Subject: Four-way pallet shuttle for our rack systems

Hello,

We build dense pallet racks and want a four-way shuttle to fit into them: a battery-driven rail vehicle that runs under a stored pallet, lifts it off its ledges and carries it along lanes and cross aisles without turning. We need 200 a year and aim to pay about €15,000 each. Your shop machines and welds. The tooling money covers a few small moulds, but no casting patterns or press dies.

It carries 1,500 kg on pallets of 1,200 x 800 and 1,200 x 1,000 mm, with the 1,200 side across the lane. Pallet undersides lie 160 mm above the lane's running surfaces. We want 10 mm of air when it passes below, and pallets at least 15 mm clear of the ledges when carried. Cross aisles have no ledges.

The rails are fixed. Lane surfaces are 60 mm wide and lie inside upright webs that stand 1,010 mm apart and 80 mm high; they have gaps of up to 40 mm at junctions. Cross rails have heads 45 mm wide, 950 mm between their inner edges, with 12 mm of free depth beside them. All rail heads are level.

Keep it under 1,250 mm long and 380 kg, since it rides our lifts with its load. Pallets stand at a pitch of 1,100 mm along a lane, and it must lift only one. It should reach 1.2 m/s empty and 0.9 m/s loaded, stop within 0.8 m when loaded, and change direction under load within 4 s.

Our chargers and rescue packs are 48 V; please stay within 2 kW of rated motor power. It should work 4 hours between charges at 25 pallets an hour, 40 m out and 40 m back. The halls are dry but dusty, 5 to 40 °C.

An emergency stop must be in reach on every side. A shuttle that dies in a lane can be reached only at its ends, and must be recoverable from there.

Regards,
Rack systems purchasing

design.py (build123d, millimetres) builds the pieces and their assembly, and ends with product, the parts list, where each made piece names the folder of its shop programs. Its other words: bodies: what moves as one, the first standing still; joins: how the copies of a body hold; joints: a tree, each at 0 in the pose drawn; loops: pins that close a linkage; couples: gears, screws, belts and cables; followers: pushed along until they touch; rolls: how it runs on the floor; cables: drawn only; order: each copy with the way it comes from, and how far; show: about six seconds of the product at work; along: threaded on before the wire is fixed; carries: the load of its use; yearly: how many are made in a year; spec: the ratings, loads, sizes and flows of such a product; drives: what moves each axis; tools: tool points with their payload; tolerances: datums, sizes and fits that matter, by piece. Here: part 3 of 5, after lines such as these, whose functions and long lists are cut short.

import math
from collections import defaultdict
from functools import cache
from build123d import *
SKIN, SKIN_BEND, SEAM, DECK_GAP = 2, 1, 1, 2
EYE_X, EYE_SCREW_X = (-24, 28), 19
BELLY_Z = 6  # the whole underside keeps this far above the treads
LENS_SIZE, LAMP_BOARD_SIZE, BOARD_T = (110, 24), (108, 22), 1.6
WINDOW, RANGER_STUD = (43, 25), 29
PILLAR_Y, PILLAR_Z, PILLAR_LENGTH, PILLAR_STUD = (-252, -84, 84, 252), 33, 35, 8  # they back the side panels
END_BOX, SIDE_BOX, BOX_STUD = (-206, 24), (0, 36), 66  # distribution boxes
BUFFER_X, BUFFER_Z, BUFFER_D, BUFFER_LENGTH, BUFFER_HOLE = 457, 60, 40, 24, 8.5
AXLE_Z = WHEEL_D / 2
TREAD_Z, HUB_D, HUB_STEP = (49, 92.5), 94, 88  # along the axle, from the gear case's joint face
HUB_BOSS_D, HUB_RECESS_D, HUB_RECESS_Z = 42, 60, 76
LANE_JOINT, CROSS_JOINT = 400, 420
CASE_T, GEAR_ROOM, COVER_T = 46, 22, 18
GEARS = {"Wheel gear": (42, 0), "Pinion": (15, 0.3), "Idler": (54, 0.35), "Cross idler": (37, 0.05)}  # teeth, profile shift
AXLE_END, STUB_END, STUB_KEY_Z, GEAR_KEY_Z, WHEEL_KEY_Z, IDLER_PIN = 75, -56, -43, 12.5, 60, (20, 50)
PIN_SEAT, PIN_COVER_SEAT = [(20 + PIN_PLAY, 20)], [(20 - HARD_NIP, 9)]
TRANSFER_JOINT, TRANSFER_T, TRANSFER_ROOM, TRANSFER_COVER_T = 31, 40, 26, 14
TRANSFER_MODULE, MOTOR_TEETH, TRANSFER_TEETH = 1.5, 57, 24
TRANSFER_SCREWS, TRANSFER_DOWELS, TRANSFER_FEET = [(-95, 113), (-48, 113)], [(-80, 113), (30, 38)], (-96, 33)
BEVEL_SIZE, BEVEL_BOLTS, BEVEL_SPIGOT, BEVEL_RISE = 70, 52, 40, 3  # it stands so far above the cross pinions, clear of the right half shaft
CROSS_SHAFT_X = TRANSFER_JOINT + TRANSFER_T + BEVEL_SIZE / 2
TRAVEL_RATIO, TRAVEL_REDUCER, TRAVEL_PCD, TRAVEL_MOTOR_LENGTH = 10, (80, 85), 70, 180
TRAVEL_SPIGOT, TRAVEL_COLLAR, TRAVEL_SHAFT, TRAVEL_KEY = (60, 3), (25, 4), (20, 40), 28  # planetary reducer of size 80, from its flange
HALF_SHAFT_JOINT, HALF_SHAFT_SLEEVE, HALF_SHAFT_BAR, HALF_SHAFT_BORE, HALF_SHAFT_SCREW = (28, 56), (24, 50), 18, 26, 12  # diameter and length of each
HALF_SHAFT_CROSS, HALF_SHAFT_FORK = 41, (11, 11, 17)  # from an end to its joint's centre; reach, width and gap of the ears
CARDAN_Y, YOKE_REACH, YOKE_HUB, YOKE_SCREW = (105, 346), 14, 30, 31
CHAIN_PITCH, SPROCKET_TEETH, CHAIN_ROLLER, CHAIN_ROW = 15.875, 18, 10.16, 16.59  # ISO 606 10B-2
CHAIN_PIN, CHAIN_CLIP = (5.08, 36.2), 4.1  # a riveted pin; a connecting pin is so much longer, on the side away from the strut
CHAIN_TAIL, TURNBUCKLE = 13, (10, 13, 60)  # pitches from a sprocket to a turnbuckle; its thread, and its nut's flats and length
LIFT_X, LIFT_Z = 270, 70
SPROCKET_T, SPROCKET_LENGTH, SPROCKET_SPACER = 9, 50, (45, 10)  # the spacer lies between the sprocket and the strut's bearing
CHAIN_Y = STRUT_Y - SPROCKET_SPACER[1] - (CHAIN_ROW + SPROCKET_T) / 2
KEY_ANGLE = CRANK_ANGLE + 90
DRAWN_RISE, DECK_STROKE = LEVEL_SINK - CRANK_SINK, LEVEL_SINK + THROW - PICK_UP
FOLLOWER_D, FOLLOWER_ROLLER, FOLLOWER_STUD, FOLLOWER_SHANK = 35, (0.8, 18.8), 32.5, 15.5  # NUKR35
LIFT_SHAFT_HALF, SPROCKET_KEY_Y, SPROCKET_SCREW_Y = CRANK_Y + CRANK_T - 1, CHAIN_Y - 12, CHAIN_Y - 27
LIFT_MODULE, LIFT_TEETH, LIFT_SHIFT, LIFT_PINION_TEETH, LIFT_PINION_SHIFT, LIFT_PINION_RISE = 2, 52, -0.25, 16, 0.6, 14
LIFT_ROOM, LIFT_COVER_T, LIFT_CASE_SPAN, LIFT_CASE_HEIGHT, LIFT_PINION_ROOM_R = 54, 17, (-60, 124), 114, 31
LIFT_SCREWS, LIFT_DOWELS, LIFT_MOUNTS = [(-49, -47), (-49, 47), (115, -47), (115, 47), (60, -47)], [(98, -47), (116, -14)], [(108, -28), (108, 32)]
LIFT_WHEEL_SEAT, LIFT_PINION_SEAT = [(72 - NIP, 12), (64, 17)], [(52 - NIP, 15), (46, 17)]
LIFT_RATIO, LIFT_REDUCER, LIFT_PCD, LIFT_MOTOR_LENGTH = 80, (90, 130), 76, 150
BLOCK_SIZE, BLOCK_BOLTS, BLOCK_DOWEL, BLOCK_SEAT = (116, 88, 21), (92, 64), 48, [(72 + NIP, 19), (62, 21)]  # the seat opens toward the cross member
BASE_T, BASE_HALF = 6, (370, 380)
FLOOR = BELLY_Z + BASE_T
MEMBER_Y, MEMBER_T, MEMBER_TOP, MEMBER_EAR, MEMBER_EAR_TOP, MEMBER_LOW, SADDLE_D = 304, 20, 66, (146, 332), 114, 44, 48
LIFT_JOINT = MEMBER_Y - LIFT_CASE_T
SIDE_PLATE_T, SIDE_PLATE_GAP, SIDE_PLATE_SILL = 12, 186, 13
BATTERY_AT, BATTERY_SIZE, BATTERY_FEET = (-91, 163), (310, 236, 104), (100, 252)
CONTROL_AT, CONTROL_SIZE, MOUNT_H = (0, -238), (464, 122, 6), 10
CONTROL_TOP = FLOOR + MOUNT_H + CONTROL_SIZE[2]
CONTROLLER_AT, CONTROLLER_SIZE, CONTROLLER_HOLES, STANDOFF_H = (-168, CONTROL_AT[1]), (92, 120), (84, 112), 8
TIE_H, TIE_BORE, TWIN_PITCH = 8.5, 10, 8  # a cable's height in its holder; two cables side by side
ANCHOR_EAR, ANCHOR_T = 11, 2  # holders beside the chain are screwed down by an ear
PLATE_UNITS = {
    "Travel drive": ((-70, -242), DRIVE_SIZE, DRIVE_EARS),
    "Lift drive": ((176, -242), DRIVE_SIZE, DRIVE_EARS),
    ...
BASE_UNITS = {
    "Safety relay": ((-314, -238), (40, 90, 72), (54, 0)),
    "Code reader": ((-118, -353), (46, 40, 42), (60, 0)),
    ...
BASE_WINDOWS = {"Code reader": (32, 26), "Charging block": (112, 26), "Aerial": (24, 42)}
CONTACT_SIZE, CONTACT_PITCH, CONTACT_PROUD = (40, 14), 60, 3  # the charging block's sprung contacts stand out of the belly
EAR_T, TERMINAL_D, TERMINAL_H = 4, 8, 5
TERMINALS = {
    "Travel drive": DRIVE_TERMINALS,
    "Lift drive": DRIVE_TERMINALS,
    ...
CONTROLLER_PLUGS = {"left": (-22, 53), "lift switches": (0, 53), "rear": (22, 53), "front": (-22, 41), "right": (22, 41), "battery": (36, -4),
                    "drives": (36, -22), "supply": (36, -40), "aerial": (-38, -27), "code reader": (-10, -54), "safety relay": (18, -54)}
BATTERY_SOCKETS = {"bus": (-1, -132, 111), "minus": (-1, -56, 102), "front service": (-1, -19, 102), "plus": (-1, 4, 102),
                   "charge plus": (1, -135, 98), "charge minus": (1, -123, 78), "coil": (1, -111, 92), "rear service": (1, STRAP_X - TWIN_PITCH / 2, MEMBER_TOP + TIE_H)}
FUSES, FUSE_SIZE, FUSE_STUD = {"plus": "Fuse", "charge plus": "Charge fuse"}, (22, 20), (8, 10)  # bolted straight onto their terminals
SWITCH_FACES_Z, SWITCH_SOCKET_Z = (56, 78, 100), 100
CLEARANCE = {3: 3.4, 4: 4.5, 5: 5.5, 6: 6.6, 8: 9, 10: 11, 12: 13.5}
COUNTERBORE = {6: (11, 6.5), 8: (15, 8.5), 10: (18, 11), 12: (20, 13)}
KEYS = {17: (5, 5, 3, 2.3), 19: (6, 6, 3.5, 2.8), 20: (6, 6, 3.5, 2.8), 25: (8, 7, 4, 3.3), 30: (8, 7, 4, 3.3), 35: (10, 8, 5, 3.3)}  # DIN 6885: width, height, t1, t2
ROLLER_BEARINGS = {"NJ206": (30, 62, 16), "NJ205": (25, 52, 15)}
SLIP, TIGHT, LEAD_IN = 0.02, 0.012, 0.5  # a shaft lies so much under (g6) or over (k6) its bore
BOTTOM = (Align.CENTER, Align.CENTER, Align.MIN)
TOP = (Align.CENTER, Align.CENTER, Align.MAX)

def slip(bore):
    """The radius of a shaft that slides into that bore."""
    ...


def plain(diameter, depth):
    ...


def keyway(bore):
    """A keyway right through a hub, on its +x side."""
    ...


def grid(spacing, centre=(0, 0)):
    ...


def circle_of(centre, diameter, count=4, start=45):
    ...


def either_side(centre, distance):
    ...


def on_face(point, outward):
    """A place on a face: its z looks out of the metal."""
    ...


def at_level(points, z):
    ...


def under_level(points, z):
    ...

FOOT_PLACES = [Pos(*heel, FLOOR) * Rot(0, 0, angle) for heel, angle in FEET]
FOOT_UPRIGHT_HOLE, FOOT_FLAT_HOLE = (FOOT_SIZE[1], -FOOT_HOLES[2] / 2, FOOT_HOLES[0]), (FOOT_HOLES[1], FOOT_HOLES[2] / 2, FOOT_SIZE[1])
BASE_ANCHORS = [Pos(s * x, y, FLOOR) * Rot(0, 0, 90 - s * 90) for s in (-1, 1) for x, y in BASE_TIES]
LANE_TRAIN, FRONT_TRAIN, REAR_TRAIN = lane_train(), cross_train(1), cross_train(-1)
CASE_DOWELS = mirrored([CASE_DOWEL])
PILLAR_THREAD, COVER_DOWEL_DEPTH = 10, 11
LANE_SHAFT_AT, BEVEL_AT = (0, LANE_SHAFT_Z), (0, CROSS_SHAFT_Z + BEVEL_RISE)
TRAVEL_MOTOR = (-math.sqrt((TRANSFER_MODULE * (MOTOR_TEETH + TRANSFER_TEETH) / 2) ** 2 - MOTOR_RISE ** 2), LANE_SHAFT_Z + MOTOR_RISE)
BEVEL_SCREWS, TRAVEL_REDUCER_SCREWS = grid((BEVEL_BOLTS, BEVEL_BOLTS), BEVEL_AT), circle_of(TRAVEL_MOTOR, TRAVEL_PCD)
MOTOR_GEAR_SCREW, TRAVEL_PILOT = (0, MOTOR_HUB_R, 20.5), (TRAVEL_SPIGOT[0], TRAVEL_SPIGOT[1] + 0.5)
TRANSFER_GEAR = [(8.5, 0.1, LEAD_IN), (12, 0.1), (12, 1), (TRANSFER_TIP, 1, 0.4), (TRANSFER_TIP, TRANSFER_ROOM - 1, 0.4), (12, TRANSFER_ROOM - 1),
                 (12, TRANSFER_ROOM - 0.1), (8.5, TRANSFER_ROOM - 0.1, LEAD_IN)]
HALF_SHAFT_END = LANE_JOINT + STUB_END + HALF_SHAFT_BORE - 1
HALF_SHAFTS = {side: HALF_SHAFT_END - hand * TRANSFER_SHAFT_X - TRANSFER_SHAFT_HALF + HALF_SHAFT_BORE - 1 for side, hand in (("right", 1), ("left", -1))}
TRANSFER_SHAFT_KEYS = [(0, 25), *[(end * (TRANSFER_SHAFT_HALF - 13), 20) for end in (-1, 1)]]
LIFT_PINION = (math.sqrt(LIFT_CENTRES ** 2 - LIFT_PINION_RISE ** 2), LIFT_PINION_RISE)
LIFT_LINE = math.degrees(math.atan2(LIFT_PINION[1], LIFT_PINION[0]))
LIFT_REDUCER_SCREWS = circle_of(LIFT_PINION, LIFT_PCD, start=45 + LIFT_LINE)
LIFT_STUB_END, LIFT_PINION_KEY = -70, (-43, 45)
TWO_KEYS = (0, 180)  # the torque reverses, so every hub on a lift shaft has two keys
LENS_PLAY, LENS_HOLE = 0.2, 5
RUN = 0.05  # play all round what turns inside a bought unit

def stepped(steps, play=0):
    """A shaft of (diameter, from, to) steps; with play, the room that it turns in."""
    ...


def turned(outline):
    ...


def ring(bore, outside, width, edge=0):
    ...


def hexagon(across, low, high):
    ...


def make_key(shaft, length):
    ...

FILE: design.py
def roller_race(number):
    """The radius of a roller bearing's inner track, and the width of its ribs."""
    bore, outside, width = ROLLER_BEARINGS[number]
    return (bore + 0.24 * (outside - bore)) / 2, 0.2 * width


def make_roller_inner_ring(number):
    """Its one rib is at z = 0, so that it draws out of the rollers."""
    (bore, _, width), (race, rib) = ROLLER_BEARINGS[number], roller_race(number)
    return turned([(bore / 2, 0, LEAD_IN), (race + 2, 0), (race + 2, rib), (race, rib), (race, width, LEAD_IN), (bore / 2, width, LEAD_IN)])


def make_roller_outer_ring(number):
    """With its rollers and cage."""
    (bore, outside, width), (race, rib) = ROLLER_BEARINGS[number], roller_race(number)
    land = (outside - 0.25 * (outside - bore)) / 2
    return turned([(race + RUN, rib + RUN), (land, rib + RUN), (land, 0), (outside / 2, 0, LEAD_IN), (outside / 2, width, LEAD_IN), (land, width), (land, width - rib),
                   (race + RUN, width - rib)])


GREASE_NIPPLE_D = 6  # thread, major diameter
GREASE_NIPPLE_DEEP = 5.5  # length of the thread
GREASE_NIPPLE_AF = 7  # hexagon, across flats
GREASE_NIPPLE_BODY = 3  # height of the hexagon
GREASE_NIPPLE_ANGLE = 0  # the head's lean from the thread's axis
GREASE_NIPPLE_Z = 3  # height at which the head's axis leaves the thread's
GREASE_NIPPLE_OUT = 0  # along the head's axis to its foot
GREASE_NIPPLE_HEAD = 6.5  # diameter of the head's bead, which the coupler grips


def make_grease_nipple_nipple():
    lean = math.radians(GREASE_NIPPLE_ANGLE)
    along = (math.sin(lean), 0, math.cos(lean))
    with BuildPart() as nipple:
        Cylinder(GREASE_NIPPLE_D / 2, GREASE_NIPPLE_DEEP, align=(Align.CENTER, Align.CENTER, Align.MAX))
        chamfer(nipple.edges().group_by(Axis.Z)[0], 0.6)
        with BuildSketch():
            RegularPolygon(GREASE_NIPPLE_AF / 2, 6, major_radius=False, rotation=30)  # a flat faces +x
        extrude(amount=GREASE_NIPPLE_BODY)
        with BuildSketch(Plane(origin=(0, 0, GREASE_NIPPLE_Z), x_dir=(along[2], 0, -along[0]), z_dir=(0, -1, 0))):  # half the head
            f = GREASE_NIPPLE_OUT
            Polygon((0, 0), (3, 0), (3, f), (2.45, f + 1.4), (2.45, f + 2.8), (GREASE_NIPPLE_HEAD / 2, f + 3.8), (GREASE_NIPPLE_HEAD / 2, f + 4.9), (1.6, f + 7.5), (0, f + 7.5), align=None)
        revolve(axis=Axis((0, 0, GREASE_NIPPLE_Z), along))
        with Locations(Plane(origin=(0, 0, GREASE_NIPPLE_Z), x_dir=(along[2], 0, -along[0]), z_dir=along).offset(GREASE_NIPPLE_OUT + 7.5)):
            Cylinder(1, 1, mode=Mode.SUBTRACT)
            with Locations((0, 0, -0.9)):
                Sphere(0.9)  # the ball that closes it
        with Locations((0, 0, -GREASE_NIPPLE_DEEP)):
            Cylinder(1.25, GREASE_NIPPLE_DEEP + GREASE_NIPPLE_Z, align=(Align.CENTER, Align.CENTER, Align.MIN), mode=Mode.SUBTRACT)
    return nipple.part


def make_needle_cup():
    return turned([(10.4, 0), (13, 0, 0.6), (13, 16, 0.6), (10.4, 16), (10.4, 15), (12, 15), (12, 1), (10.4, 1)])


def make_needles():
    return turned([(10.01, 1.1), (12 - RUN, 1.1), (12 - RUN, 14.9), (10.01, 14.9)])


def make_seal(shaft, outside, width):
    """The open side, at +z, looks at the grease."""
    lip, rim = shaft / 2, outside / 2
    return turned([(lip + 1, 0), (rim, 0, 0.4), (rim, width, 0.4), (rim - 1.5, width), (rim - 1.5, 1.5), (lip + 2.4, 1.5), (lip + 2.4, width - 0.5),
                   (lip + 1.2, width - 0.5), (lip, 0.7 * width), (lip + 1, 1.5)])


def make_bush(bore, outside, length):
    return ring(bore + 0.04, outside + 0.04, length, 0.5)


def make_pillar():
    with BuildPart() as pillar:
        add([hexagon(8, 0, PILLAR_LENGTH), stepped([(5, -PILLAR_STUD, 0)])])
        with Locations((0, 0, PILLAR_LENGTH)):
            Hole(5 / 2, PILLAR_THREAD)
    return pillar.part


def make_cable_holder(spread=0):
    """A sticky base with its tie drawn shut; the cable runs along x. spread is the distance between two cables in one tie."""
    with BuildPart() as holder:
        Box(12.7, 12.7, 3.2, align=BOTTOM)
        with BuildSketch(Plane.YZ):
            with Locations((0, TIE_H)):
                RectangleRounded(spread + TIE_BORE + 2, TIE_BORE + 2, TIE_BORE / 2 + 0.9)
                RectangleRounded(spread + TIE_BORE, TIE_BORE, TIE_BORE / 2 - 0.1, mode=Mode.SUBTRACT)
        extrude(amount=1.25, both=True)
    return holder.part


def make_cable_anchor():
    """A holder whose screw lies under the cable."""
    with BuildPart() as anchor:
        add(make_cable_holder())
        with BuildSketch():
            with Locations((ANCHOR_EAR / 2, 0)):
                SlotCenterToCenter(ANCHOR_EAR, 9)
        extrude(amount=ANCHOR_T)
        with Locations((ANCHOR_EAR, 0)):
            Hole(CLEARANCE[3] / 2)
    return anchor.part


def make_rubber_mount():
    with BuildPart() as mount:
        add(stepped([(4, -5, 0), (15, 0, MOUNT_H)]))
        with Locations((0, 0, MOUNT_H)):
            Hole(4 / 2, 6)
    return mount.part


def make_buffer():
    with BuildPart() as buffer:
        with Locations((0, 0, 2)):
            Cylinder(BUFFER_D / 2, BUFFER_LENGTH - 2, align=BOTTOM)
        fillet(buffer.edges().sort_by(Axis.Z)[-1], 1)
    return buffer.part


def make_buffer_plate():
    return stepped([(8, -10, 0), (BUFFER_D, 0, 2)])


# ================================================================ Servos and reducers; z = 0 is the flange that each is bolted on by
SERVO_SIZE, SERVO_PCD, SERVO_SPIGOT, SERVO_SHAFT, SERVO_FLANGE, SERVO_NOTCH = 80, 90, (70, 3), (19, 35), 8, 14
BRAKE_LENGTH, ENCODER_LENGTH, PLUG_LENGTH, PLUG_RISE = 36, 26, 18, 8
SERVO_PLUGS = {"motor": (19, 12), "brake": (8, 8), "encoder": (0, 8)}  # how far off centre, and how wide
SERVO_SCREWS, ADAPTER_T = circle_of((0, 0), SERVO_PCD), 22


class Servo:
    """An 80 mm servo with brake and encoder; its plugs look toward the flange (way = 1) or away from it (-1)."""

    def __init__(self, length, way):
        self.way = way
        brake, encoder = BRAKE_LENGTH + ENCODER_LENGTH - length, ENCODER_LENGTH - length
        self.spans = {"motor": (brake, -SERVO_FLANGE), "brake": (encoder, brake), "encoder": (-length, encoder)}
        self.rotor = [(SERVO_SHAFT[0] - SLIP, 10 - length, SERVO_SHAFT[1]), (44, brake + 10, -18), (56, encoder + 16, encoder + 20)]

    def plug_centre(self, section):
        return self.way * SERVO_PLUGS[section][0], SERVO_SIZE / 2 + PLUG_RISE, self.spans[section][0] + ENCODER_LENGTH / 2

    def plug_mouth(self, section):
        x, y, z = self.plug_centre(section)
        return x, y, z + self.way * PLUG_LENGTH / 2


TRAVEL_SERVO, LIFT_SERVO = Servo(TRAVEL_MOTOR_LENGTH, 1), Servo(LIFT_MOTOR_LENGTH, -1)


def make_servo_section(servo, section):
    low, high = servo.spans[section]
    with BuildPart() as housing:
        with BuildSketch(Plane.XY.offset(low)):
            Rectangle(SERVO_SIZE, SERVO_SIZE)
            with GridLocations(SERVO_SIZE, SERVO_SIZE, 2, 2):
                RectangleRounded(2 * SERVO_NOTCH, 2 * SERVO_NOTCH, 5, mode=Mode.SUBTRACT)
        extrude(amount=high - low)
        with Locations(servo.plug_centre(section)):
            Box(SERVO_PLUGS[section][1], 2 * PLUG_RISE - 2, PLUG_LENGTH)
            with Locations((0, -PLUG_RISE, 0)):
                Box(SERVO_PLUGS[section][1], 4, PLUG_LENGTH)
        if section == "motor":
            with BuildSketch():
                RectangleRounded(SERVO_SIZE, SERVO_SIZE, 5)
                with Locations(*SERVO_SCREWS):
                    Circle(CLEARANCE[6] / 2, mode=Mode.SUBTRACT)
            extrude(amount=-SERVO_FLANGE)
            Cylinder((SERVO_SPIGOT[0] - SLIP) / 2, SERVO_SPIGOT[1], align=BOTTOM)
        add(stepped(servo.rotor, RUN), mode=Mode.SUBTRACT)
    return housing.part


def key_place(shaft, z):
    """Where a key lies in the keyseat of a shaft along z."""
    return Plane(origin=(shaft / 2 - KEYS[shaft][2], 0, z), x_dir=(0, 0, 1), z_dir=(1, 0, 0)).location


def make_servo_rotor(servo):
    with BuildPart() as rotor:
        add(stepped(servo.rotor))
        add(key_place(SERVO_SHAFT[0], SERVO_SHAFT[1] - 14) * make_key(SERVO_SHAFT[0], 25))
    return rotor.part


def keyed_bore(bore, low, high):
    with BuildPart() as cutter:
        with Locations((0, 0, low)):
            Cylinder(bore / 2, high - low, align=BOTTOM)
            Box(bore / 2 + KEYS[bore][3], KEYS[bore][0], high - low, align=(Align.MIN, Align.CENTER, Align.MIN))
    return cutter.part


class Reducer:
    """A planetary reducer: its body, its spigot, the size, depth and places of the threads in its flange, and the steps of its carrier."""

    def __init__(self, body, spigot, screw, screws, carrier):
        self.diameter, self.length = body
        self.spigot, self.screw, self.screws, self.carrier = spigot, screw, screws, carrier
        hub_end = SERVO_SHAFT[1] + 4 - self.length
        self.sun = [(32, 7 - self.length, hub_end), (14, hub_end, carrier[0][1] + 10)]


UNIT_THREAD = 14
TRAVEL_GEARHEAD = Reducer(TRAVEL_REDUCER, TRAVEL_SPIGOT, (6, 10), circle_of((0, 0), TRAVEL_PCD),
                          [(54, -40, -18), (TRAVEL_COLLAR[0], -18, TRAVEL_COLLAR[1]), (TRAVEL_SHAFT[0] - SLIP, TRAVEL_COLLAR[1], TRAVEL_SHAFT[1])])
LIFT_GEARHEAD = Reducer(LIFT_REDUCER, (LIFT_PINION_SEAT[1][0], 1.5), (8, UNIT_THREAD), circle_of((0, 0), LIFT_PCD, start=45 + LIFT_LINE), [(66, -79, -59), (38, -59, 1.5)])


def make_reducer_housing(reducer):
    with BuildPart() as housing:
        add(stepped([(reducer.diameter, -reducer.length, 0), (reducer.spigot[0] - SLIP, 0, reducer.spigot[1])]))
        with BuildSketch(Plane.XY.offset(-reducer.length)):
            RectangleRounded(SERVO_SIZE, SERVO_SIZE, 5)
        extrude(amount=ADAPTER_T)
        add(stepped(reducer.carrier + reducer.sun + [(26, -reducer.length, 7 - reducer.length)], RUN), mode=Mode.SUBTRACT)
        for cutter, places in ((plain(SERVO_SPIGOT[0], SERVO_SPIGOT[1] + 1), under_level([(0, 0)], -reducer.length)),
                               (plain(6, UNIT_THREAD), under_level(SERVO_SCREWS, -reducer.length)), (plain(*reducer.screw), at_level(reducer.screws, 0))):
            with Locations(*places):
                add(cutter, mode=Mode.SUBTRACT)
    return housing.part


def make_reducer_sun(reducer):
    with BuildPart() as sun:
        add(stepped(reducer.sun))
        add(keyed_bore(SERVO_SHAFT[0], -reducer.length, SERVO_SHAFT[1] - reducer.length), mode=Mode.SUBTRACT)
    return sun.part


def make_travel_carrier():
    with BuildPart() as carrier:
        add(stepped(TRAVEL_GEARHEAD.carrier))
        add(stepped(TRAVEL_GEARHEAD.sun, RUN), mode=Mode.SUBTRACT)
        add(key_place(TRAVEL_SHAFT[0], (TRAVEL_COLLAR[1] + TRAVEL_SHAFT[1]) / 2) * make_key(TRAVEL_SHAFT[0], TRAVEL_KEY))
    return carrier.part


def make_lift_carrier():
    """Its hollow output takes the lift pinion's stub."""
    with BuildPart() as carrier:
        add(stepped(LIFT_GEARHEAD.carrier))
        add([stepped(LIFT_GEARHEAD.sun, RUN), keyed_bore(25, LIFT_STUB_END + LIFT_COVER_T - 4, 2)], mode=Mode.SUBTRACT)
    return carrier.part


BEVEL_END, BEVEL_SHOULDER, BEVEL_SHAFT_HALF = 0.6 - TRANSFER_T, TRANSFER_GEAR[-1][1] - TRANSFER_T, CARDAN_Y[0] - YOKE_REACH - 4
BEVEL_INPUT = [(17 - SLIP, BEVEL_END, BEVEL_SHOULDER), (24, BEVEL_SHOULDER, 6), (40, 6, 22)]
BEVEL_OUTPUT = [(17 - SLIP, -BEVEL_SHAFT_HALF, BEVEL_SHAFT_HALF), (24, -28, 28), (44, -28, -21)]

BEVEL_OUTPUT_PLACE = Plane(origin=(0, 0, BEVEL_SIZE / 2), x_dir=(0, 1, 0), z_dir=(1, 0, 0)).location


def make_bevel_housing():
    with BuildPart() as housing:
        Box(BEVEL_SIZE, BEVEL_SIZE, BEVEL_SIZE, align=BOTTOM)
        chamfer(housing.edges(), 2)
        Cylinder((BEVEL_SPIGOT - SLIP) / 2, 10, align=TOP)
        add([stepped(BEVEL_INPUT, RUN), BEVEL_OUTPUT_PLACE * stepped(BEVEL_OUTPUT, RUN)], mode=Mode.SUBTRACT)
        with Locations(*under_level(grid((BEVEL_BOLTS, BEVEL_BOLTS)), 0)):
            add(plain(6, UNIT_THREAD), mode=Mode.SUBTRACT)
    return housing.part


def make_bevel_input():
    with BuildPart() as shaft:
        add(stepped(BEVEL_INPUT))
        add(key_place(17, (BEVEL_END + BEVEL_SHOULDER) / 2) * make_key(17, 22))
        with Locations(*under_level([(0, 0)], BEVEL_END)):
            add(plain(6, UNIT_THREAD), mode=Mode.SUBTRACT)
    return shaft.part


def make_bevel_output():
    with BuildPart() as shaft:
        add(stepped(BEVEL_OUTPUT))
        add([key_place(17, s * (CARDAN_Y[0] - YOKE_SCREW)) * make_key(17, 20) for s in (-1, 1)])
    return shaft.part


# ================================================================ Universal shafts, chain and cam followers
YOKE_D, EAR_WIDTH, EAR_GAP, TRUNNION_D, SLEEVE_D, SLEEVE_END, BAR_AF, BAR_END = 32, 13, 20, 8, 28, 160, 17, 170


def fork(length):
    """A hub on -z with two ears; the joint's centre is the origin, and the ears' bores lie along y."""
    with BuildPart() as yoke:
        with BuildSketch(Plane.XZ):
            with Locations((0, -YOKE_REACH / 2)):
                SlotCenterToCenter(YOKE_REACH, EAR_WIDTH, rotation=90)
            Circle(TRUNNION_D / 2 + RUN, mode=Mode.SUBTRACT)
        extrude(amount=YOKE_D / 2, both=True)
        Box(YOKE_D, EAR_GAP, 2 * YOKE_D, mode=Mode.SUBTRACT)
        Cylinder(YOKE_D / 2, 2 * YOKE_D, mode=Mode.INTERSECT)
        add(stepped([(YOKE_D, -YOKE_REACH - length, -YOKE_REACH)]))
    return yoke.part


def make_yoke():
    with BuildPart() as yoke:
        add(fork(YOKE_HUB))
        Cylinder(17 / 2, 4 * YOKE_HUB, mode=Mode.SUBTRACT)
        add(keyway(17), mode=Mode.SUBTRACT)
        with Locations(on_face((YOKE_D / 2, 0, -YOKE_SCREW), (1, 0, 0))):
            add(plain(5, YOKE_D / 2), mode=Mode.SUBTRACT)
    return yoke.part


def make_spider():
    arm = stepped([(TRUNNION_D, 1 - YOKE_D / 2, YOKE_D / 2 - 1), (12, RUN - EAR_GAP / 2, EAR_GAP / 2 - RUN)])
    with BuildPart() as spider:
        Box(EAR_WIDTH, EAR_WIDTH, EAR_WIDTH)
        add([Rot(90, 0, 0) * arm, Rot(0, 90, 0) * arm])
    return spider.part


def make_sleeve_yoke():
    with BuildPart() as yoke:
        add(fork(10))
        add(stepped([(SLEEVE_D, -SLEEVE_END, -YOKE_REACH)]))
        add(hexagon(BAR_AF + 2 * RUN, -SLEEVE_END, -60), mode=Mode.SUBTRACT)
    return yoke.part


def make_bar_yoke():
    with BuildPart() as yoke:
        add(fork(10))
        add(hexagon(BAR_AF, -BAR_END, -YOKE_REACH))
    return yoke.part


def half_shaft_screws(side):
    """The heights of its two set screws."""
    return -HALF_SHAFT_SCREW, HALF_SHAFT_SCREW - HALF_SHAFTS[side]


def half_shaft_cross():
    """The ears of two forks, and the cross between them; its centre is the origin."""
    reach, ear, gap = HALF_SHAFT_FORK
    with BuildPart() as joint:
        for plane, way in ((Plane.XZ, -1), (Plane.YZ, 1)):
            with BuildSketch(plane):
                with Locations((0, way * reach / 2)):
                    SlotCenterToCenter(reach, ear, rotation=90)
            extrude(amount=HALF_SHAFT_JOINT[0], both=True)
        Box(gap, gap, 4 * reach, mode=Mode.SUBTRACT)
        Box(ear, ear, ear)
        for turn in ((90, 0, 0), (0, 90, 0)):
            Cylinder(TRUNNION_D / 2, gap + 2, rotation=turn)
        Cylinder(HALF_SHAFT_JOINT[0] / 2, 2 * reach, mode=Mode.INTERSECT)
    return joint.part


def make_half_shaft(side):
    """Its outer end is at z = 0."""
    length, (joint_d, joint), (sleeve_d, sleeve) = HALF_SHAFTS[side], HALF_SHAFT_JOINT, HALF_SHAFT_SLEEVE
    with BuildPart() as shaft:
        add(stepped([(joint_d, -joint, 0), (sleeve_d, -joint - sleeve, -joint), (HALF_SHAFT_BAR, joint - length, -joint - sleeve), (joint_d, -length, joint - length)]))
        with Locations((0, 0, -HALF_SHAFT_CROSS), Pos(0, 0, HALF_SHAFT_CROSS - length) * Rot(180, 0, 0)):
            Cylinder(joint_d, 2 * HALF_SHAFT_FORK[0], mode=Mode.SUBTRACT)
            add(half_shaft_cross())
        add([keyed_bore(17, -HALF_SHAFT_BORE, 0), keyed_bore(17, -length, HALF_SHAFT_BORE - length)], mode=Mode.SUBTRACT)
        with Locations(*[on_face((0, joint_d / 2, z), (0, 1, 0)) for z in half_shaft_screws(side)]):
            add(plain(5, joint_d / 2), mode=Mode.SUBTRACT)
    return shaft.part


SPROCKET_R = CHAIN_PITCH / 2 / math.sin(math.pi / SPROCKET_TEETH)
SPROCKET_TIP, SPROCKET_BODY, SPROCKET_HUB = SPROCKET_R + 3.4, 72, (56, SPROCKET_LENGTH - (CHAIN_ROW + SPROCKET_T) / 2)
CHAIN_PLATE, CHAIN_INSIDE, CHAIN_INNER, CHAIN_OUTER = 14.7, 9.65, 13.3, 16.5  # plate height; widths of one row


def make_sprocket():
    seat_r, edge = 0.505 * CHAIN_ROLLER + RUN, CHAIN_ROW / 2 + SPROCKET_T / 2
    with BuildPart() as sprocket:
        with BuildSketch(Plane.XY.offset(-edge)):
            Circle(SPROCKET_TIP)
            with PolarLocations(SPROCKET_R, SPROCKET_TEETH, start_angle=90 - KEY_ANGLE):
                Circle(seat_r, mode=Mode.SUBTRACT)
                Polygon((-1.8, -seat_r + 0.4), (5, -seat_r - 2.6), (5, seat_r + 2.6), (-1.8, seat_r - 0.4), align=None, mode=Mode.SUBTRACT)
        extrude(amount=2 * edge)
        Cylinder(2 * SPROCKET_TIP, CHAIN_ROW - SPROCKET_T, mode=Mode.SUBTRACT)
        add(stepped([(SPROCKET_BODY, -edge, edge), (SPROCKET_HUB[0], edge, SPROCKET_HUB[1])]))
        Hole(35 / 2)
        add([Rot(0, 0, angle) * keyway(35) for angle in TWO_KEYS], mode=Mode.SUBTRACT)
        with Locations(on_face((SPROCKET_HUB[0] / 2, 0, CHAIN_Y - SPROCKET_SCREW_Y), (1, 0, 0))):
            add(plain(8, SPROCKET_HUB[0] / 2), mode=Mode.SUBTRACT)
    return sprocket.part


def make_chain():
    """Two lengths, one round each sprocket. The shafts make only half a turn, so a turnbuckle can lie in each strand: together they set the tension and the phase."""
    tail = [Vector(LIFT_X - k * CHAIN_PITCH, SPROCKET_R) for k in range(CHAIN_TAIL, 0, -1)]
    wrap = [Vector(LIFT_X, 0) + Vector(0, SPROCKET_R).rotate(Axis.Z, -360 * k / SPROCKET_TEETH) for k in range(SPROCKET_TEETH // 2 + 1)]
    right = tail + wrap + [Vector(pin.X, -pin.Y) for pin in tail[::-1]]
    lengths = [right, [-pin for pin in right]]
    pins, (thread_d, flats, nut) = lengths[0] + lengths[1], TURNBUCKLE
    links = [[(a, b) for length in lengths for a, b in zip(length[first::2], length[first + 1::2])] for first in (0, 1)]
    inside, inner, outer = [(CHAIN_ROW + width) / 2 for width in (CHAIN_INSIDE, CHAIN_INNER, CHAIN_OUTER)]
    middle = (CHAIN_ROW - CHAIN_INSIDE) / 2
    with BuildPart() as chain:
        for ends, spans in ((links[0], [(inside, inner), (-inner, -inside), (-middle, middle)]), (links[1], [(inner, outer), (-outer, -inner)])):
            with BuildSketch(mode=Mode.PRIVATE) as plates:
                for a, b in ends:
                    with Locations(Location((a + b) / 2, math.degrees(math.atan2(b.Y - a.Y, b.X - a.X)))):
                        SlotCenterToCenter((b - a).length, CHAIN_PLATE)
            for low, high in spans:
                extrude(Pos(0, 0, low) * plates.sketch, amount=high - low)
        with Locations(*pins):
            Cylinder(CHAIN_ROLLER / 2, 2 * inside)
            Cylinder(CHAIN_PIN[0] / 2, CHAIN_PIN[1])
        with Locations(*[length[k] for length in lengths for k in (0, -1)]):  # connecting pins
            Cylinder(CHAIN_PIN[0] / 2, CHAIN_PIN[1] / 2 + CHAIN_CLIP, align=BOTTOM)
        with Locations(*[Pos(0, s * SPROCKET_R) * Rot(0, 90, 0) for s in (-1, 1)]):
            Cylinder(thread_d / 2, 2 * tail[0].X - CHAIN_PITCH)
            add(hexagon(flats, -nut / 2, nut / 2))
            with Locations(*[(0, 0, s * (tail[0].X - CHAIN_PITCH / 2)) for s in (-1, 1)]):  # anchors
                Box(2 * outer, CHAIN_PLATE - 1, CHAIN_PITCH + 4)
    return chain.part


FOLLOWER_RACE, FOLLOWER_RIB = 21, 27


def make_follower_stud():
    low, high = FOLLOWER_ROLLER
    with BuildPart() as stud:
        add(turned([(0, -FOLLOWER_STUD), (8, -FOLLOWER_STUD, 1), (8, 0), (0, 0)]))
        add(stepped([(FOLLOWER_RIB, 0, low + 2), (FOLLOWER_RACE, low + 2, high - 2), (FOLLOWER_RIB, high - 2, high + low)]))
        add(hexagon(8, high - 5, high + 1), mode=Mode.SUBTRACT)
    return stud.part


def make_follower_roller():
    low, high = FOLLOWER_ROLLER
    race, rib = FOLLOWER_RACE / 2 + RUN, FOLLOWER_RIB / 2 + RUN
    return turned([(rib, low), (FOLLOWER_D / 2, low, 0.6), (FOLLOWER_D / 2, high, 0.6), (rib, high), (rib, high - 2 - RUN), (race, high - 2 - RUN),
                   (race, low + 2 + RUN), (rib, low + 2 + RUN)])


# ================================================================ Electric units
UNITS = PLATE_UNITS | BASE_UNITS


def eared_box(size, ears, hole, ear_t=EAR_T, ear_width=10):
    """A case that stands on z = 0, with an ear for each of its screws."""
    with BuildPart() as case:
        Box(*size, align=BOTTOM)
        chamfer(case.edges().group_by(Axis.Z)[-1], 1)
        with BuildSketch():
            for x, y in grid(ears):
                with Locations((x if y else 0, 0)):
                    SlotCenterToCenter(2 * abs(y or x), ear_width, rotation=90 if y else 0)
        extrude(amount=ear_t)
        with Locations(*grid(ears)):
            Hole(hole / 2)
    return case.part


def terminal(point, outward, height=TERMINAL_H, diameter=TERMINAL_D):
    return on_face(point, outward) * stepped([(diameter, 0, height)])


def terminal_place(unit, name):
    """Its foot on the unit, and the way that it looks."""
    size, at = UNITS[unit][1], TERMINALS[unit][name]
    return ((*at, size[2]), (0, 0, 1)) if len(at) == 2 else ((at[0] * size[0] / 2, *at[1:]), (at[0], 0, 0))


def make_unit(name):
    _, size, ears = UNITS[name]
    with BuildPart() as unit:
        add(eared_box(size, ears, CLEARANCE[4]))
        for key in TERMINALS[name]:
            add(terminal(*terminal_place(name, key)))
        if name in BASE_WINDOWS:  # its face looks down through the base
            with BuildSketch():
                RectangleRounded(BASE_WINDOWS[name][0] - 2, BASE_WINDOWS[name][1] - 2, 3)
            extrude(amount=1 - BASE_T)
        if name == "Charging block":  # its contacts have ramps all round
            with BuildSketch(Plane.XY.offset(1 - BASE_T)):
                with GridLocations(CONTACT_PITCH, 0, 2, 1):
                    Rectangle(*CONTACT_SIZE)
            extrude(amount=-1 - CONTACT_PROUD, taper=45)
        if name.endswith("drive"):  # cooling ribs on both flanks
            with Locations(*[(s * size[0] / 2, 0, z) for s in (-1, 1) for z in range(17, size[2] - 4, 6)]):
                Box(8, size[1], 3, mode=Mode.SUBTRACT)
        if name == "Isolator":  # its handle
            with Locations((0, 0, size[2])):
                Cylinder(9, 4, align=BOTTOM)
                Box(6, size[1] - 4, 14, align=BOTTOM)
        if name == "Lift switches":
            add([terminal((-size[0] / 2, 0, z - FLOOR), (-1, 0, 0), 1, 12) for z in SWITCH_FACES_Z])
            add(terminal((0, -size[1] / 2, SWITCH_SOCKET_Z - FLOOR), (0, -1, 0), 2))
    return unit.part


def battery_terminal(name, out=0):
    """A point on its axis, so far out from the battery's face, and the way that it looks."""
    face, x, z = BATTERY_SOCKETS[name]
    return (x - BATTERY_AT[0], face * (BATTERY_SIZE[1] / 2 + out), z - FLOOR), (0, face, 0)


def make_battery():
    with BuildPart() as battery:
        add(eared_box(BATTERY_SIZE, BATTERY_FEET, CLEARANCE[6], ear_width=14))
        add([terminal(*battery_terminal(name)) for name in BATTERY_SOCKETS if name not in FUSES])
        with Locations(*[on_face(*battery_terminal(name)) for name in FUSES]):
            add(plain(FUSE_STUD[0], UNIT_THREAD), mode=Mode.SUBTRACT)
        with BuildSketch(Plane.XY.offset(BATTERY_SIZE[2])):  # grips
            with Locations(*either_side((0, 0), BATTERY_SIZE[0] / 2 - 35)):
                SlotOverall(110, 28, rotation=90)
        extrude(amount=-20, mode=Mode.SUBTRACT)
    return battery.part


def make_terminal_fuse():
    return stepped([(FUSE_STUD[0], -FUSE_STUD[1], 0), (FUSE_SIZE[0], 0, FUSE_SIZE[1]), (TERMINAL_D, FUSE_SIZE[1], FUSE_SIZE[1] + TERMINAL_H)])


# What hangs on a panel stands on its inner face, z into the shuttle and y down.
RANGER_SIZE, RANGER_LENS, SOCKET_H, INLET_DEPTH = (48, 28, 17), (29, 15), 2, 12
BOX_SIZE, BOX_PITCH, BOX_SOCKETS, PLUG_SIZE, PLUG_DEPTH = (120, 18, 34), 15, 8, (10, 27), 28  # plugs stand upright, so far off the panel
EYE_SIZE, EYE_WINDOW = (30, 14, 9), (18, 8)


def stud_case(size, stud):
    with BuildPart() as case:
        add(eared_box(size, (2 * stud, 0), CLEARANCE[3]))
        with Locations(*under_level(either_side((0, 0), stud), 0)):
            add(plain(LENS_HOLE, 1.2), mode=Mode.SUBTRACT)  # room for the studs' flanges
    return case.part


def window_case(depth):
    """Its bezel stands in a panel's window, round an oval opening."""
    with BuildPart() as case:
        add(stud_case((*RANGER_SIZE[:2], depth), RANGER_STUD))
        with BuildSketch():
            RectangleRounded(WINDOW[0] - 3, WINDOW[1] - 3, 2)
            SlotOverall(*RANGER_LENS, mode=Mode.SUBTRACT)
        extrude(amount=-SKIN)
    return case.part


def make_ranger():
    with BuildPart() as sensor:
        add(window_case(RANGER_SIZE[2]))
        add(terminal((0, 0, RANGER_SIZE[2]), (0, 0, 1), SOCKET_H))
    return sensor.part


def make_service_socket():
    with BuildPart() as inlet:
        add(window_case(BOX_SIZE[2]))
        add(terminal((RANGER_SIZE[0] / 2, 0, PLUG_DEPTH), (1, 0, 0)))
        with BuildSketch():
            SlotOverall(*RANGER_LENS)
        extrude(amount=INLET_DEPTH, mode=Mode.SUBTRACT)
    return inlet.part


def make_ranger_lens():
    with BuildPart() as lens:
        with BuildSketch():
            SlotOverall(*RANGER_LENS)
        extrude(amount=-1)
    return lens.part


def plug_x(k):
    return (k - (BOX_SOCKETS - 1) / 2) * BOX_PITCH


def make_distribution_box():
    """With a plug in each of its sockets."""
    with BuildPart() as box:
        add(stud_case(BOX_SIZE, BOX_STUD))
        add([terminal((plug_x(k), -BOX_SIZE[1] / 2, PLUG_DEPTH), (0, -1, 0), PLUG_SIZE[1], PLUG_SIZE[0]) for k in range(BOX_SOCKETS)])
    return box.part


def make_pallet_sensor():
    with BuildPart() as sensor:
        add(eared_box(EYE_SIZE, (2 * EYE_SCREW_X, 0), CLEARANCE[3], SKIN, 8))
        add(terminal((0, EYE_SIZE[1] / 2, EYE_SIZE[2] / 2), (0, 1, 0), SOCKET_H, 6))
        with Locations((0, 0, EYE_SIZE[2])):
            Box(*EYE_WINDOW, 1, align=TOP, mode=Mode.SUBTRACT)
    return sensor.part


def make_pallet_sensor_window():
    with BuildPart() as window:
        Box(*EYE_WINDOW, 1, align=TOP)
    return window.part


# Buttons stand on the outer face of what carries them, z outward.
STOP_HEAD_D, STOP_HEAD_Z, STOP_FLUTES, STOP_BARREL, STOP_BLOCK, STOP_SOCKET_Z = 40, (7, 18), 8, 11, (24, -20, -6), -15
RESET_HEAD, RESET_RING, RESET_BARREL, RESET_DEPTH = (22, 2), (13.5, 17), 14, 21


def make_stop_button():
    low, high = STOP_HEAD_Z
    with BuildPart() as button:
        add(turned([(0, -STOP_BARREL), (8, -STOP_BARREL), (8, 0), (14, 0), (14, 3), (11, 3), (11, low), (STOP_HEAD_D / 2, low, 1), (STOP_HEAD_D / 2, high, 2), (2, high),
                    (0, high - 1)]))
        with PolarLocations(STOP_HEAD_D / 2 + 4, STOP_FLUTES):
            Cylinder(5.5, 2 * high, mode=Mode.SUBTRACT)
    return button.part


def make_stop_contacts():
    with BuildPart() as block:
        add(stepped([STOP_BLOCK]))
        add(terminal((0, 0, STOP_SOCKET_Z), (-1, 0, 0), STOP_BLOCK[0] / 2 + SOCKET_H, 7))
        Cylinder(16 / 2, 2 * STOP_BARREL, mode=Mode.SUBTRACT)
    return block.part


def make_push_button():
    inner, outer, top = RESET_RING[0] / 2, RESET_RING[1] / 2, RESET_HEAD[1]
    return turned([(0, -RESET_DEPTH), (8.5, -RESET_DEPTH), (8.5, -RESET_BARREL), (9.5, -RESET_BARREL), (9.5, 0), (RESET_HEAD[0] / 2, 0), (RESET_HEAD[0] / 2, top, 0.8),
                   (outer, top), (outer, top - 1), (inner, top - 1), (inner, top + 0.3, 0.3), (0, top + 0.3)])


# ================================================================ Where every copy goes, what it moves with, and in what order it is fitted
PLACES, BODIES = defaultdict(list), defaultdict(list, chassis=[])
JOINS, JOINTS, MESHES = [], [], []
UP, DOWN, HERE, FLIP, ABOUT = (0, 0, 1), (0, 0, -1), Location(), Rot(180, 0, 0), Rot(0, 0, 180)
X_AXIS, Y_AXIS = (1, 0, 0), (0, 1, 0)


def frame_at(origin, x_dir, z_dir):
    return Plane(origin=origin, x_dir=x_dir, z_dir=z_dir).location


def numbers(vector):
    return [round(value, 4) + 0.0 for value in vector]


def spot(place, point=(0, 0, 0)):
    return numbers((place * Pos(*point)).position)


def heading(place, way=UP):
    return numbers((place * Pos(*way)).position - place.position)


def moved(places, offset):
    return [place * offset for place in places]


def join(copies, hosts, how):
    JOINS.extend([copy, host, how] for copy, host in zip(copies, hosts * len(copies)))


def hinge(body, on, place, axis, **more):
    JOINTS.append({"name": body, "type": "hinge", "on": on, "moves": body, "at": spot(place), "axis": list(axis), **more})


def mesh_angle(centre, angle, teeth, mate_centre, mate_teeth):
    """How far a gear is turned so that its gaps take the teeth of one that stands at that angle."""
    line = math.degrees(math.atan2(mate_centre[1] - centre[1], mate_centre[0] - centre[0]))
    return (line + 180 - (0.5 - (line - angle) * teeth / 360) * 360 / mate_teeth) % (360 / mate_teeth)


class Group:
    """Pieces that go together in the order listed. Places are in the group's frame; a way in is in the piece's own."""

    def __init__(self, name, frame=HERE, body="chassis"):
        self.name, self.frame, self.body, self.steps = name, frame, body, []

    def copy(self, piece, place, body=None):
        PLACES[piece].append(self.frame * place)
        name = f"{piece}-{len(PLACES[piece])}"
        BODIES[body or self.body].append(name)
        return name

    def step(self, copies, way, travel):
        started = any("put" in step for step in self.steps)
        self.steps.append({"put": copies, "from": list(way), "travel": travel} if started else {"put": copies})

    def fit(self, piece, places, way=UP, travel=40, bodies=None):
        copies, by_way = [], defaultdict(list)
        for place, body in zip(places, (bodies or [None]) * len(places)):
            copies.append(self.copy(piece, place, body))
            by_way[tuple(heading(self.frame * place, way))].append(copies[-1])
        for direction, batch in by_way.items():
            self.step(batch, direction, travel)
        return copies

    def fit_unit(self, parts, place, way=UP, travel=40):
        """The parts of one bought unit: (piece, place in the unit, body)."""
        copies = [self.copy(piece, place * within, body) for piece, within, body in parts]
        self.step(copies, heading(self.frame * place, way), travel)
        return copies

    def fit_bearings(self, number, places, way, travel, inner, outer=None):
        pairs = [self.fit_unit([(f"Bearing {number} inner ring", HERE, body), (f"Bearing {number} outer ring", HERE, outer)], place, way, travel)
                 for place, body in zip(places, inner * len(places))]
        return [[pair[k] for pair in pairs] for k in (0, 1)]

    def form(self, piece, place, how):
        copy = self.copy(piece, place)
        self.steps.append({"put": [copy], "in_place": how})
        return [copy]

    def sub(self, name, place=HERE, body=None):
        return Group(name, self.frame * place, body or self.body)

    def take(self, group, way=UP, travel=40):
        self.steps.append({"group": group.name, "steps": group.steps})
        self.step([f"@{group.name}"], heading(group.frame, way), travel)


def seat_bearings(rings, journals, housings):
    join(rings[0], journals, "press")
    join(rings[1], housings, "press")


def fit_end_screw(group, place, size, body):
    """A washer and a screw hold a hub on the end of its shaft."""
    washer, screw, thickness = {6: ("Gear end washer", "Screw M6x12", 2), 10: ("Wheel end washer", "Screw M10x20", 4)}[size]
    group.fit(washer, [place], bodies=[body])
    group.fit(screw, [place * Pos(0, 0, thickness)], bodies=[body])


def fit_holders(group, places, host, piece="Cable holder", body=None):
    join(group.fit(piece, places, travel=120, bodies=[body]), host, "glue")


def fit_anchors(group, places):
    group.fit("Cable anchor", places, travel=120)
    group.fit("Screw M3x6", moved(places, Pos(ANCHOR_EAR, 0, ANCHOR_T)))


def fit_units(group, units, level):
    for name, (centre, _, ears) in units.items():
        group.fit(name, [Pos(*centre, level)], travel=125)
        group.fit("Screw M4x10", at_level(grid(ears, centre), level + EAR_T))


def post(unit, name):
    """The mouth of a unit's terminal."""
    foot, way = terminal_place(unit, name)
    return tuple(Vector(*UNITS[unit][0], CONTROL_TOP if unit in PLATE_UNITS else FLOOR) + Vector(foot) + Vector(way) * TERMINAL_H)


def plug(name):
    return CONTROLLER_AT[0] + CONTROLLER_PLUGS[name][0], CONTROLLER_AT[1] + CONTROLLER_PLUGS[name][1], CONTROLLER_TOP


# ---------------------------------------------------------------- Travel gear cases
LANE_FRAMES = {"right": frame_at((LANE_JOINT, 0, AXLE_Z), Y_AXIS, X_AXIS)}
LANE_FRAMES["left"] = ABOUT * LANE_FRAMES["right"]
RISEN = Pos(0, 0, DRAWN_RISE)
CROSS_FRAMES = {"front": RISEN * frame_at((0, -CROSS_JOINT, AXLE_Z), X_AXIS, (0, -1, 0))}
CROSS_FRAMES["rear"] = ABOUT * CROSS_FRAMES["front"]
KEY_UP = Rot(0, 0, 90)
TREADS = {}


def gear_case_group(side, frame, train, kind, carrier, pinion_body, axis):
    """It is built up on its cover; the case closes it, and the wheels go on last. Each ring is pressed by itself, and the halves slide together."""
    group, lane = Group(f"{side} gear case", frame, carrier), side in LANE_FRAMES
    angle, body, gear = {train.pinion: 90}, {train.pinion: pinion_body}, {}
    teeth = lambda point: GEARS[train.kinds[point]][0]
    pairs = [pair for row in train.rows for pair in zip([train.pinion] + row, row)]
    for driver, follower in pairs:
        angle[follower] = mesh_angle(driver, angle[driver], teeth(driver), follower, teeth(follower))
    for role, points in (("wheel", train.axles), ("idler", train.idlers)):
        for k, point in enumerate(points, 1):
            body[point] = f"{side} {role} {k}"
            hinge(body[point], carrier, frame * Pos(*point, GEAR_ROOM / 2), axis)
    stand = lambda points: [Pos(*point) * Rot(0, 0, angle[point]) for point in points]
    axles, idlers, (pinion,), wheels = stand(train.axles), stand(train.idlers), stand([train.pinion]), [body[point] for point in train.axles]

    cover = group.fit(f"{kind} cover", [HERE])
    join(group.fit("Bearing NJ205 outer ring", moved(axles, FLIP), DOWN, 20), cover, "press")
    join(group.fit("Idler pin", moved(idlers, Pos(0, 0, -PIN_COVER_SEAT[0][1]))), cover, "press")
    for point, place in zip(train.axles, axles):
        axle = group.sub(f"{body[point]} axle", place, body[point])
        shaft = axle.fit("Axle", [HERE])
        axle.fit("Key 8x7x18", [key_place(30, GEAR_KEY_Z)], travel=8)
        gear[point], = axle.fit("Wheel gear", [HERE], travel=80)
        rings = axle.fit("Bearing NJ206 inner ring", [Pos(0, 0, GEAR_ROOM)], travel=60) + axle.fit("Bearing NJ205 inner ring", [FLIP], travel=20)
        join([gear[point], *rings], shaft, "press")
        group.take(axle, UP, 60)
    pinion_group = group.sub(f"{side} pinion shaft", pinion, pinion_body)
    gear[train.pinion], = pinion_group.fit("Pinion", [HERE])
    inner_rings, _ = pinion_group.fit_bearings("6203", [FLIP], UP, 60, [pinion_body], carrier)
    group.take(pinion_group, UP, 80)
    group.fit("Thrust washer", idlers, travel=45)
    for point, place in zip(train.idlers, idlers):
        idler = group.sub(body[point], place, body[point])
        gear[point], = idler.fit(train.idler, [HERE])
        cup, _ = idler.fit_unit([("Needle bearing cup", HERE, None), ("Needle bearing needles", HERE, carrier)], Pos(0, 0, 3), travel=20)
        join([cup], [gear[point]], "press")
        group.take(idler, UP, 45)
    group.fit("Thrust washer", moved(idlers, Pos(0, 0, GEAR_ROOM - 1)))
    inner_rings += group.fit_bearings("6203", [pinion * Pos(0, 0, GEAR_ROOM)], UP, 20, [pinion_body])[0]
    join(inner_rings, [gear[train.pinion]], "press")
    shell = group.sub(f"{side} case shell")
    case = shell.fit(f"{kind} case", [HERE])
    join(shell.fit("Bearing NJ206 outer ring", moved(axles, Pos(0, 0, GEAR_ROOM)), DOWN), case, "press")
    shell.fit("Grease nipple", [on_face(train.nipple, Y_AXIS)], travel=10)
    group.take(shell, UP, 80)
    group.fit("Screw M6x50", at_level(train.closing, CASE_T - COUNTERBORE[6][1]), travel=60)
    join(group.fit("Axle seal", moved(axles, Pos(0, 0, CASE_T) * FLIP), DOWN), case, "press")
    join(group.fit("Pinion seal", [pinion * Pos(0, 0, -COVER_T)], DOWN, 45), cover, "press")
    group.fit("Key 5x5x20", [pinion * key_place(17, STUB_KEY_Z)], travel=8, bodies=[pinion_body])
    group.fit("Key 8x7x25", moved(axles, key_place(30, WHEEL_KEY_Z)), travel=8, bodies=wheels)
    for name, place in zip(wheels, axles):
        wheel = group.sub(name, place, name)
        hub = wheel.fit("Wheel hub" if lane else "Flanged hub", [HERE])
        TREADS[name], = wheel.form("Tread" if lane else "Cross tread", HERE, "poured")
        join([TREADS[name]], hub, "overmould")
        group.take(wheel)
        fit_end_screw(group, place * Pos(0, 0, HUB_RECESS_Z), 10, name)
        if lane:  # the cross wheels run behind the end panels and have no caps
            join(group.fit("Hub cap", [place * Pos(0, 0, TREAD_Z[1])], travel=10, bodies=[name]), hub, "press")
    MESHES.extend({"follows": body[b], "drive": body[a], "ratio": -teeth(a) / teeth(b), "between": [gear[b], gear[a]]} for a, b in pairs)
    return group, case, cover


def fit_servo(group, name, servo, place, rotor_body):
    parts = [(f"{name} motor stator", HERE, None), (f"{name} motor brake", HERE, None), (f"{name} motor encoder", HERE, None), (f"{name} motor rotor", HERE, rotor_body)]
    group.fit_unit(parts, place, DOWN)
    group.fit("Screw M6x20", [place * screw for screw in under_level(SERVO_SCREWS, -SERVO_FLANGE)], travel=25)
    return [group.frame * place * Pos(*servo.plug_mouth(section)) for section in SERVO_PLUGS]


def fit_feet(group, places, screw):
    places = [group.frame.inverse() * place for place in places]
    group.fit("Angle foot", places, X_AXIS, 30, ["chassis"])
    group.fit(screw, moved(places, on_face(FOOT_UPRIGHT_HOLE, X_AXIS)), travel=60, bodies=["chassis"])


def unit_couple(follows, drive, ratio, follower_copy, driver_copy):
    return {"follows": follows, "drive": drive, "ratio": ratio, "between": [follower_copy, driver_copy], "unit": True}


# ---------------------------------------------------------------- Frame
shuttle = Group("shuttle")
base = shuttle.fit("Base plate", [Pos(0, 0, BELLY_Z)])
members = shuttle.fit("Cross member", [frame_at((0, y, 0), X_AXIS, (0, -1, 0)) for y in (-MEMBER_Y, MEMBER_Y + MEMBER_T)], Y_AXIS, 120)
side_plates = shuttle.fit("Side plate", moved(LANE_FRAMES.values(), Pos(0, 0, -COVER_T - SIDE_PLATE_T)))
join(members + side_plates, base, "weld")
for plate in side_plates:
    join(members, [plate], "weld")  # MAG, a double-bevel weld right through

# ---------------------------------------------------------------- Transfer case with the travel servo
transfer = shuttle.sub("transfer case", frame_at((TRANSFER_JOINT, 0, 0), Y_AXIS, X_AXIS))
MOTOR_GEAR_ANGLE = mesh_angle(LANE_SHAFT_AT, 90, TRANSFER_TEETH, TRAVEL_MOTOR, MOTOR_TEETH)
BEVEL_GEAR_ANGLE = mesh_angle(TRAVEL_MOTOR, MOTOR_GEAR_ANGLE, MOTOR_TEETH, BEVEL_AT, TRANSFER_TEETH)
on_lane_shaft, on_motor, on_bevel = Pos(*LANE_SHAFT_AT) * KEY_UP, Pos(*TRAVEL_MOTOR) * Rot(0, 0, MOTOR_GEAR_ANGLE), Pos(*BEVEL_AT) * Rot(0, 0, BEVEL_GEAR_ANGLE)
transfer_case = transfer.fit("Transfer case", [HERE])
transfer.fit_unit([("Bevel gearbox housing", HERE, None), ("Bevel gearbox input", Rot(0, 0, BEVEL_GEAR_ANGLE), "bevel input"),
                   ("Bevel gearbox output", BEVEL_OUTPUT_PLACE, "cross shaft")], Pos(*BEVEL_AT, TRANSFER_T))
transfer.fit("Screw M6x20", under_level(BEVEL_SCREWS, TRANSFER_ROOM + COUNTERBORE[6][1]))
bevel_gear, = transfer.fit("Transfer gear", [on_bevel], DOWN, bodies=["bevel input"])
join([bevel_gear], ["Bevel gearbox input-1"], "glue")  # retaining compound
fit_end_screw(transfer, on_bevel * Pos(0, 0, TRANSFER_GEAR[0][1]) * FLIP, 6, "bevel input")

lane_shaft, shaft_middle = transfer.sub("transfer shaft", on_lane_shaft, "lane shaft"), Pos(0, 0, TRANSFER_ROOM / 2)
gear_key, left_key, right_key = [shaft_middle * key_place(17, z) for z, _ in TRANSFER_SHAFT_KEYS]
shaft = lane_shaft.fit("Transfer shaft", [shaft_middle])
lane_shaft.fit("Key 5x5x25", [gear_key], travel=8)
lane_gear, = lane_shaft.fit("Transfer gear", [HERE], travel=70)
case_6003 = lane_shaft.fit_bearings("6003", [Pos(0, 0, TRANSFER_ROOM)], UP, 50, ["lane shaft"], "chassis")
lane_shaft.fit("Key 5x5x20", [right_key], travel=8)
transfer.take(lane_shaft, DOWN, 70)
join(transfer.fit("Dowel 6x20", at_level(TRANSFER_DOWELS, -10), DOWN), transfer_case, "press")

geared_cover = transfer.sub("transfer cover")
transfer_cover = geared_cover.fit("Transfer cover", [HERE])
cover_6003 = geared_cover.fit_bearings("6003", [on_lane_shaft * FLIP], DOWN, 15, ["lane shaft"])
join(case_6003[0] + cover_6003[0] + [lane_gear], shaft, "glue")  # retaining compound
join(case_6003[1] + cover_6003[1], transfer_case + transfer_cover, "press")
geared_cover.fit_unit([("Travel reducer housing", HERE, None), ("Travel reducer sun", HERE, "travel rotor"),
                       ("Travel reducer carrier", Rot(0, 0, MOTOR_GEAR_ANGLE), "travel reducer")], Pos(*TRAVEL_MOTOR, -TRANSFER_COVER_T), DOWN)
geared_cover.fit("Screw M6x16", at_level(TRAVEL_REDUCER_SCREWS, -COUNTERBORE[6][1]))
motor_gear, = geared_cover.fit("Motor gear", [on_motor], bodies=["travel reducer"])
geared_cover.fit("Set screw M6x6", [on_motor * on_face((0, slip(TRAVEL_SHAFT[0]) + 6, MOTOR_GEAR_SCREW[2]), Y_AXIS)], travel=30, bodies=["travel reducer"])
travel_flange = Pos(*TRAVEL_MOTOR, -TRANSFER_COVER_T - TRAVEL_REDUCER[1])
TRAVEL_PLUGS = fit_servo(geared_cover, "Travel", TRAVEL_SERVO, travel_flange, "travel rotor")
transfer.take(geared_cover, DOWN, 80)
transfer.fit("Screw M6x50", at_level(TRANSFER_SCREWS, TRANSFER_T), travel=55)
fit_feet(transfer, FOOT_PLACES[:2], "Screw M6x55")
transfer.fit("Key 5x5x20", [on_lane_shaft * left_key], travel=8, bodies=["lane shaft"])
shuttle.take(transfer, Y_AXIS, 130)
shuttle.fit("Button screw M6x10", moved(FOOT_PLACES[:2], Pos(FOOT_FLAT_HOLE)), travel=20)

for body, place in (("lane shaft", on_lane_shaft * Pos(0, 0, TRANSFER_ROOM / 2)), ("travel reducer", on_motor * Pos(0, 0, -30)), ("travel rotor", travel_flange * Pos(0, 0, -60)),
                    ("bevel input", on_bevel * Pos(0, 0, TRANSFER_T))):
    hinge(body, "chassis", transfer.frame * place, X_AXIS)
hinge("cross shaft", "chassis", Pos(CROSS_SHAFT_X, 0, BEVEL_AT[1]), Y_AXIS)
MESHES += [{"follows": "travel reducer", "drive": "lane shaft", "ratio": -TRANSFER_TEETH / MOTOR_TEETH, "between": [motor_gear, lane_gear]},
           {"follows": "bevel input", "drive": "travel reducer", "ratio": -MOTOR_TEETH / TRANSFER_TEETH, "between": [bevel_gear, motor_gear]},
           unit_couple("travel rotor", "travel reducer", TRAVEL_RATIO, "Travel reducer sun-1", "Travel reducer carrier-1"),
           unit_couple("cross shaft", "bevel input", 1, "Bevel gearbox output-1", "Bevel gearbox input-1")]

# ---------------------------------------------------------------- Lane cases
LANE_CASES, LANE_COVERS = {}, {}

for (side, frame), plate in zip(LANE_FRAMES.items(), side_plates):
    outer_end = frame * Pos(*LANE_TRAIN.pinion, HALF_SHAFT_END - LANE_JOINT) * KEY_UP
    shuttle.fit(f"{side.capitalize()} half shaft", [outer_end], bodies=["lane shaft"])
    join(shuttle.fit("Dowel 8x20", [frame * place for place in at_level(CASE_DOWELS, -COVER_T - 10)]), [plate], "press")
    case_group, LANE_CASES[side], LANE_COVERS[side] = gear_case_group(side, frame, LANE_TRAIN, "Lane", "chassis", "lane shaft", X_AXIS)
    shuttle.take(case_group, UP, 60)
    shuttle.fit("Screw M8x75", [frame * place for place in at_level(LANE_TRAIN.bolts, CASE_T)], travel=80)
    shuttle.fit("Set screw M5x5", [outer_end * on_face((0, 17 / 2 + 5, z), Y_AXIS) for z in half_shaft_screws(side)], travel=60, bodies=["lane shaft"])

# ---------------------------------------------------------------- Units and cable holders on the base
fit_units(shuttle, BASE_UNITS, FLOOR)
fit_anchors(shuttle, BASE_ANCHORS)

# ---------------------------------------------------------------- Lift shafts
LIFT_AXIS = (0, -1, 0)
SHAFT_FRAMES = {"lift": frame_at((LIFT_X, 0, LIFT_Z), X_AXIS, LIFT_AXIS), "left lift shaft": frame_at((-LIFT_X, 0, LIFT_Z), X_AXIS, LIFT_AXIS)}
ON_KEYS, SHAFT_ENDS, KEY_TOP = Rot(0, 0, KEY_ANGLE), (HERE, FLIP), 35 / 2 - KEYS[35][2] + KEYS[35][1]
BLOCK_FACE = MEMBER_Y + MEMBER_T + BLOCK_SIZE[2]
CONTROLLER_TOP = CONTROL_TOP + STANDOFF_H + BOARD_T

gearbox = Group("lift gearbox", frame_at((LIFT_X, LIFT_JOINT, LIFT_Z), (-1, 0, 0), Y_AXIS))
LIFT_PINION_ANGLE = mesh_angle((0, 0), 180 - KEY_ANGLE, LIFT_TEETH, LIFT_PINION, LIFT_PINION_TEETH)
LIFT_MOTOR_TURN = Rot(0, 0, -90)  # its plugs look inward
on_lift_wheel, on_lift_pinion = Rot(0, 0, 180 - KEY_ANGLE), Pos(*LIFT_PINION) * Rot(0, 0, LIFT_PINION_ANGLE)
lift_cover = gearbox.fit("Lift cover", [HERE])
gearbox.fit_unit([("Lift reducer housing", HERE, None), ("Lift reducer sun", LIFT_MOTOR_TURN, "lift rotor"), ("Lift reducer carrier", Rot(0, 0, LIFT_PINION_ANGLE), "lift pinion")],
                 Pos(*LIFT_PINION, -LIFT_COVER_T), DOWN)
gearbox.fit("Screw M8x20", at_level(LIFT_REDUCER_SCREWS, -COUNTERBORE[8][1]))
pinion_group = gearbox.sub("lift pinion", on_lift_pinion, "lift pinion")
lift_pinion = pinion_group.fit("Lift pinion", [HERE])
both_6205 = pinion_group.fit_bearings("6205", [FLIP, Pos(0, 0, LIFT_ROOM)], UP, 75, ["lift pinion"], "chassis")
pinion_group.fit("Key 8x7x45", [key_place(25, LIFT_PINION_KEY[0])], travel=8)
join(lift_pinion, ["Lift reducer carrier-1"], "glue")  # retaining compound
wheel_group = gearbox.sub("lift wheel", on_lift_wheel, "lift")
lift_wheel = wheel_group.fit("Lift wheel", [HERE])
both_6910 = wheel_group.fit_bearings("6910", [FLIP, Pos(0, 0, LIFT_ROOM)], UP, 40, ["lift"], "chassis")
# The wheel's rim runs between the pinion's bearings, so the two gears are meshed from the side and lowered in together. Cover and case are warmed
# to 60 C: they slide over the outer rings and shrink onto them, and no force goes through the balls.
gears = gearbox.sub("lift gears")
gears.take(wheel_group)
gears.take(pinion_group, heading(Rot(0, 0, LIFT_LINE - LIFT_PINION_ANGLE), X_AXIS), 30)
gearbox.take(gears, UP, 85)
join(gearbox.fit("Dowel 6x20", at_level(LIFT_DOWELS, -10)), lift_cover, "press")
lift_case = gearbox.fit("Lift case", [HERE], travel=60)
for rings, journal in ((both_6205, lift_pinion), (both_6910, lift_wheel)):
    seat_bearings(rings, journal, lift_cover + lift_case)
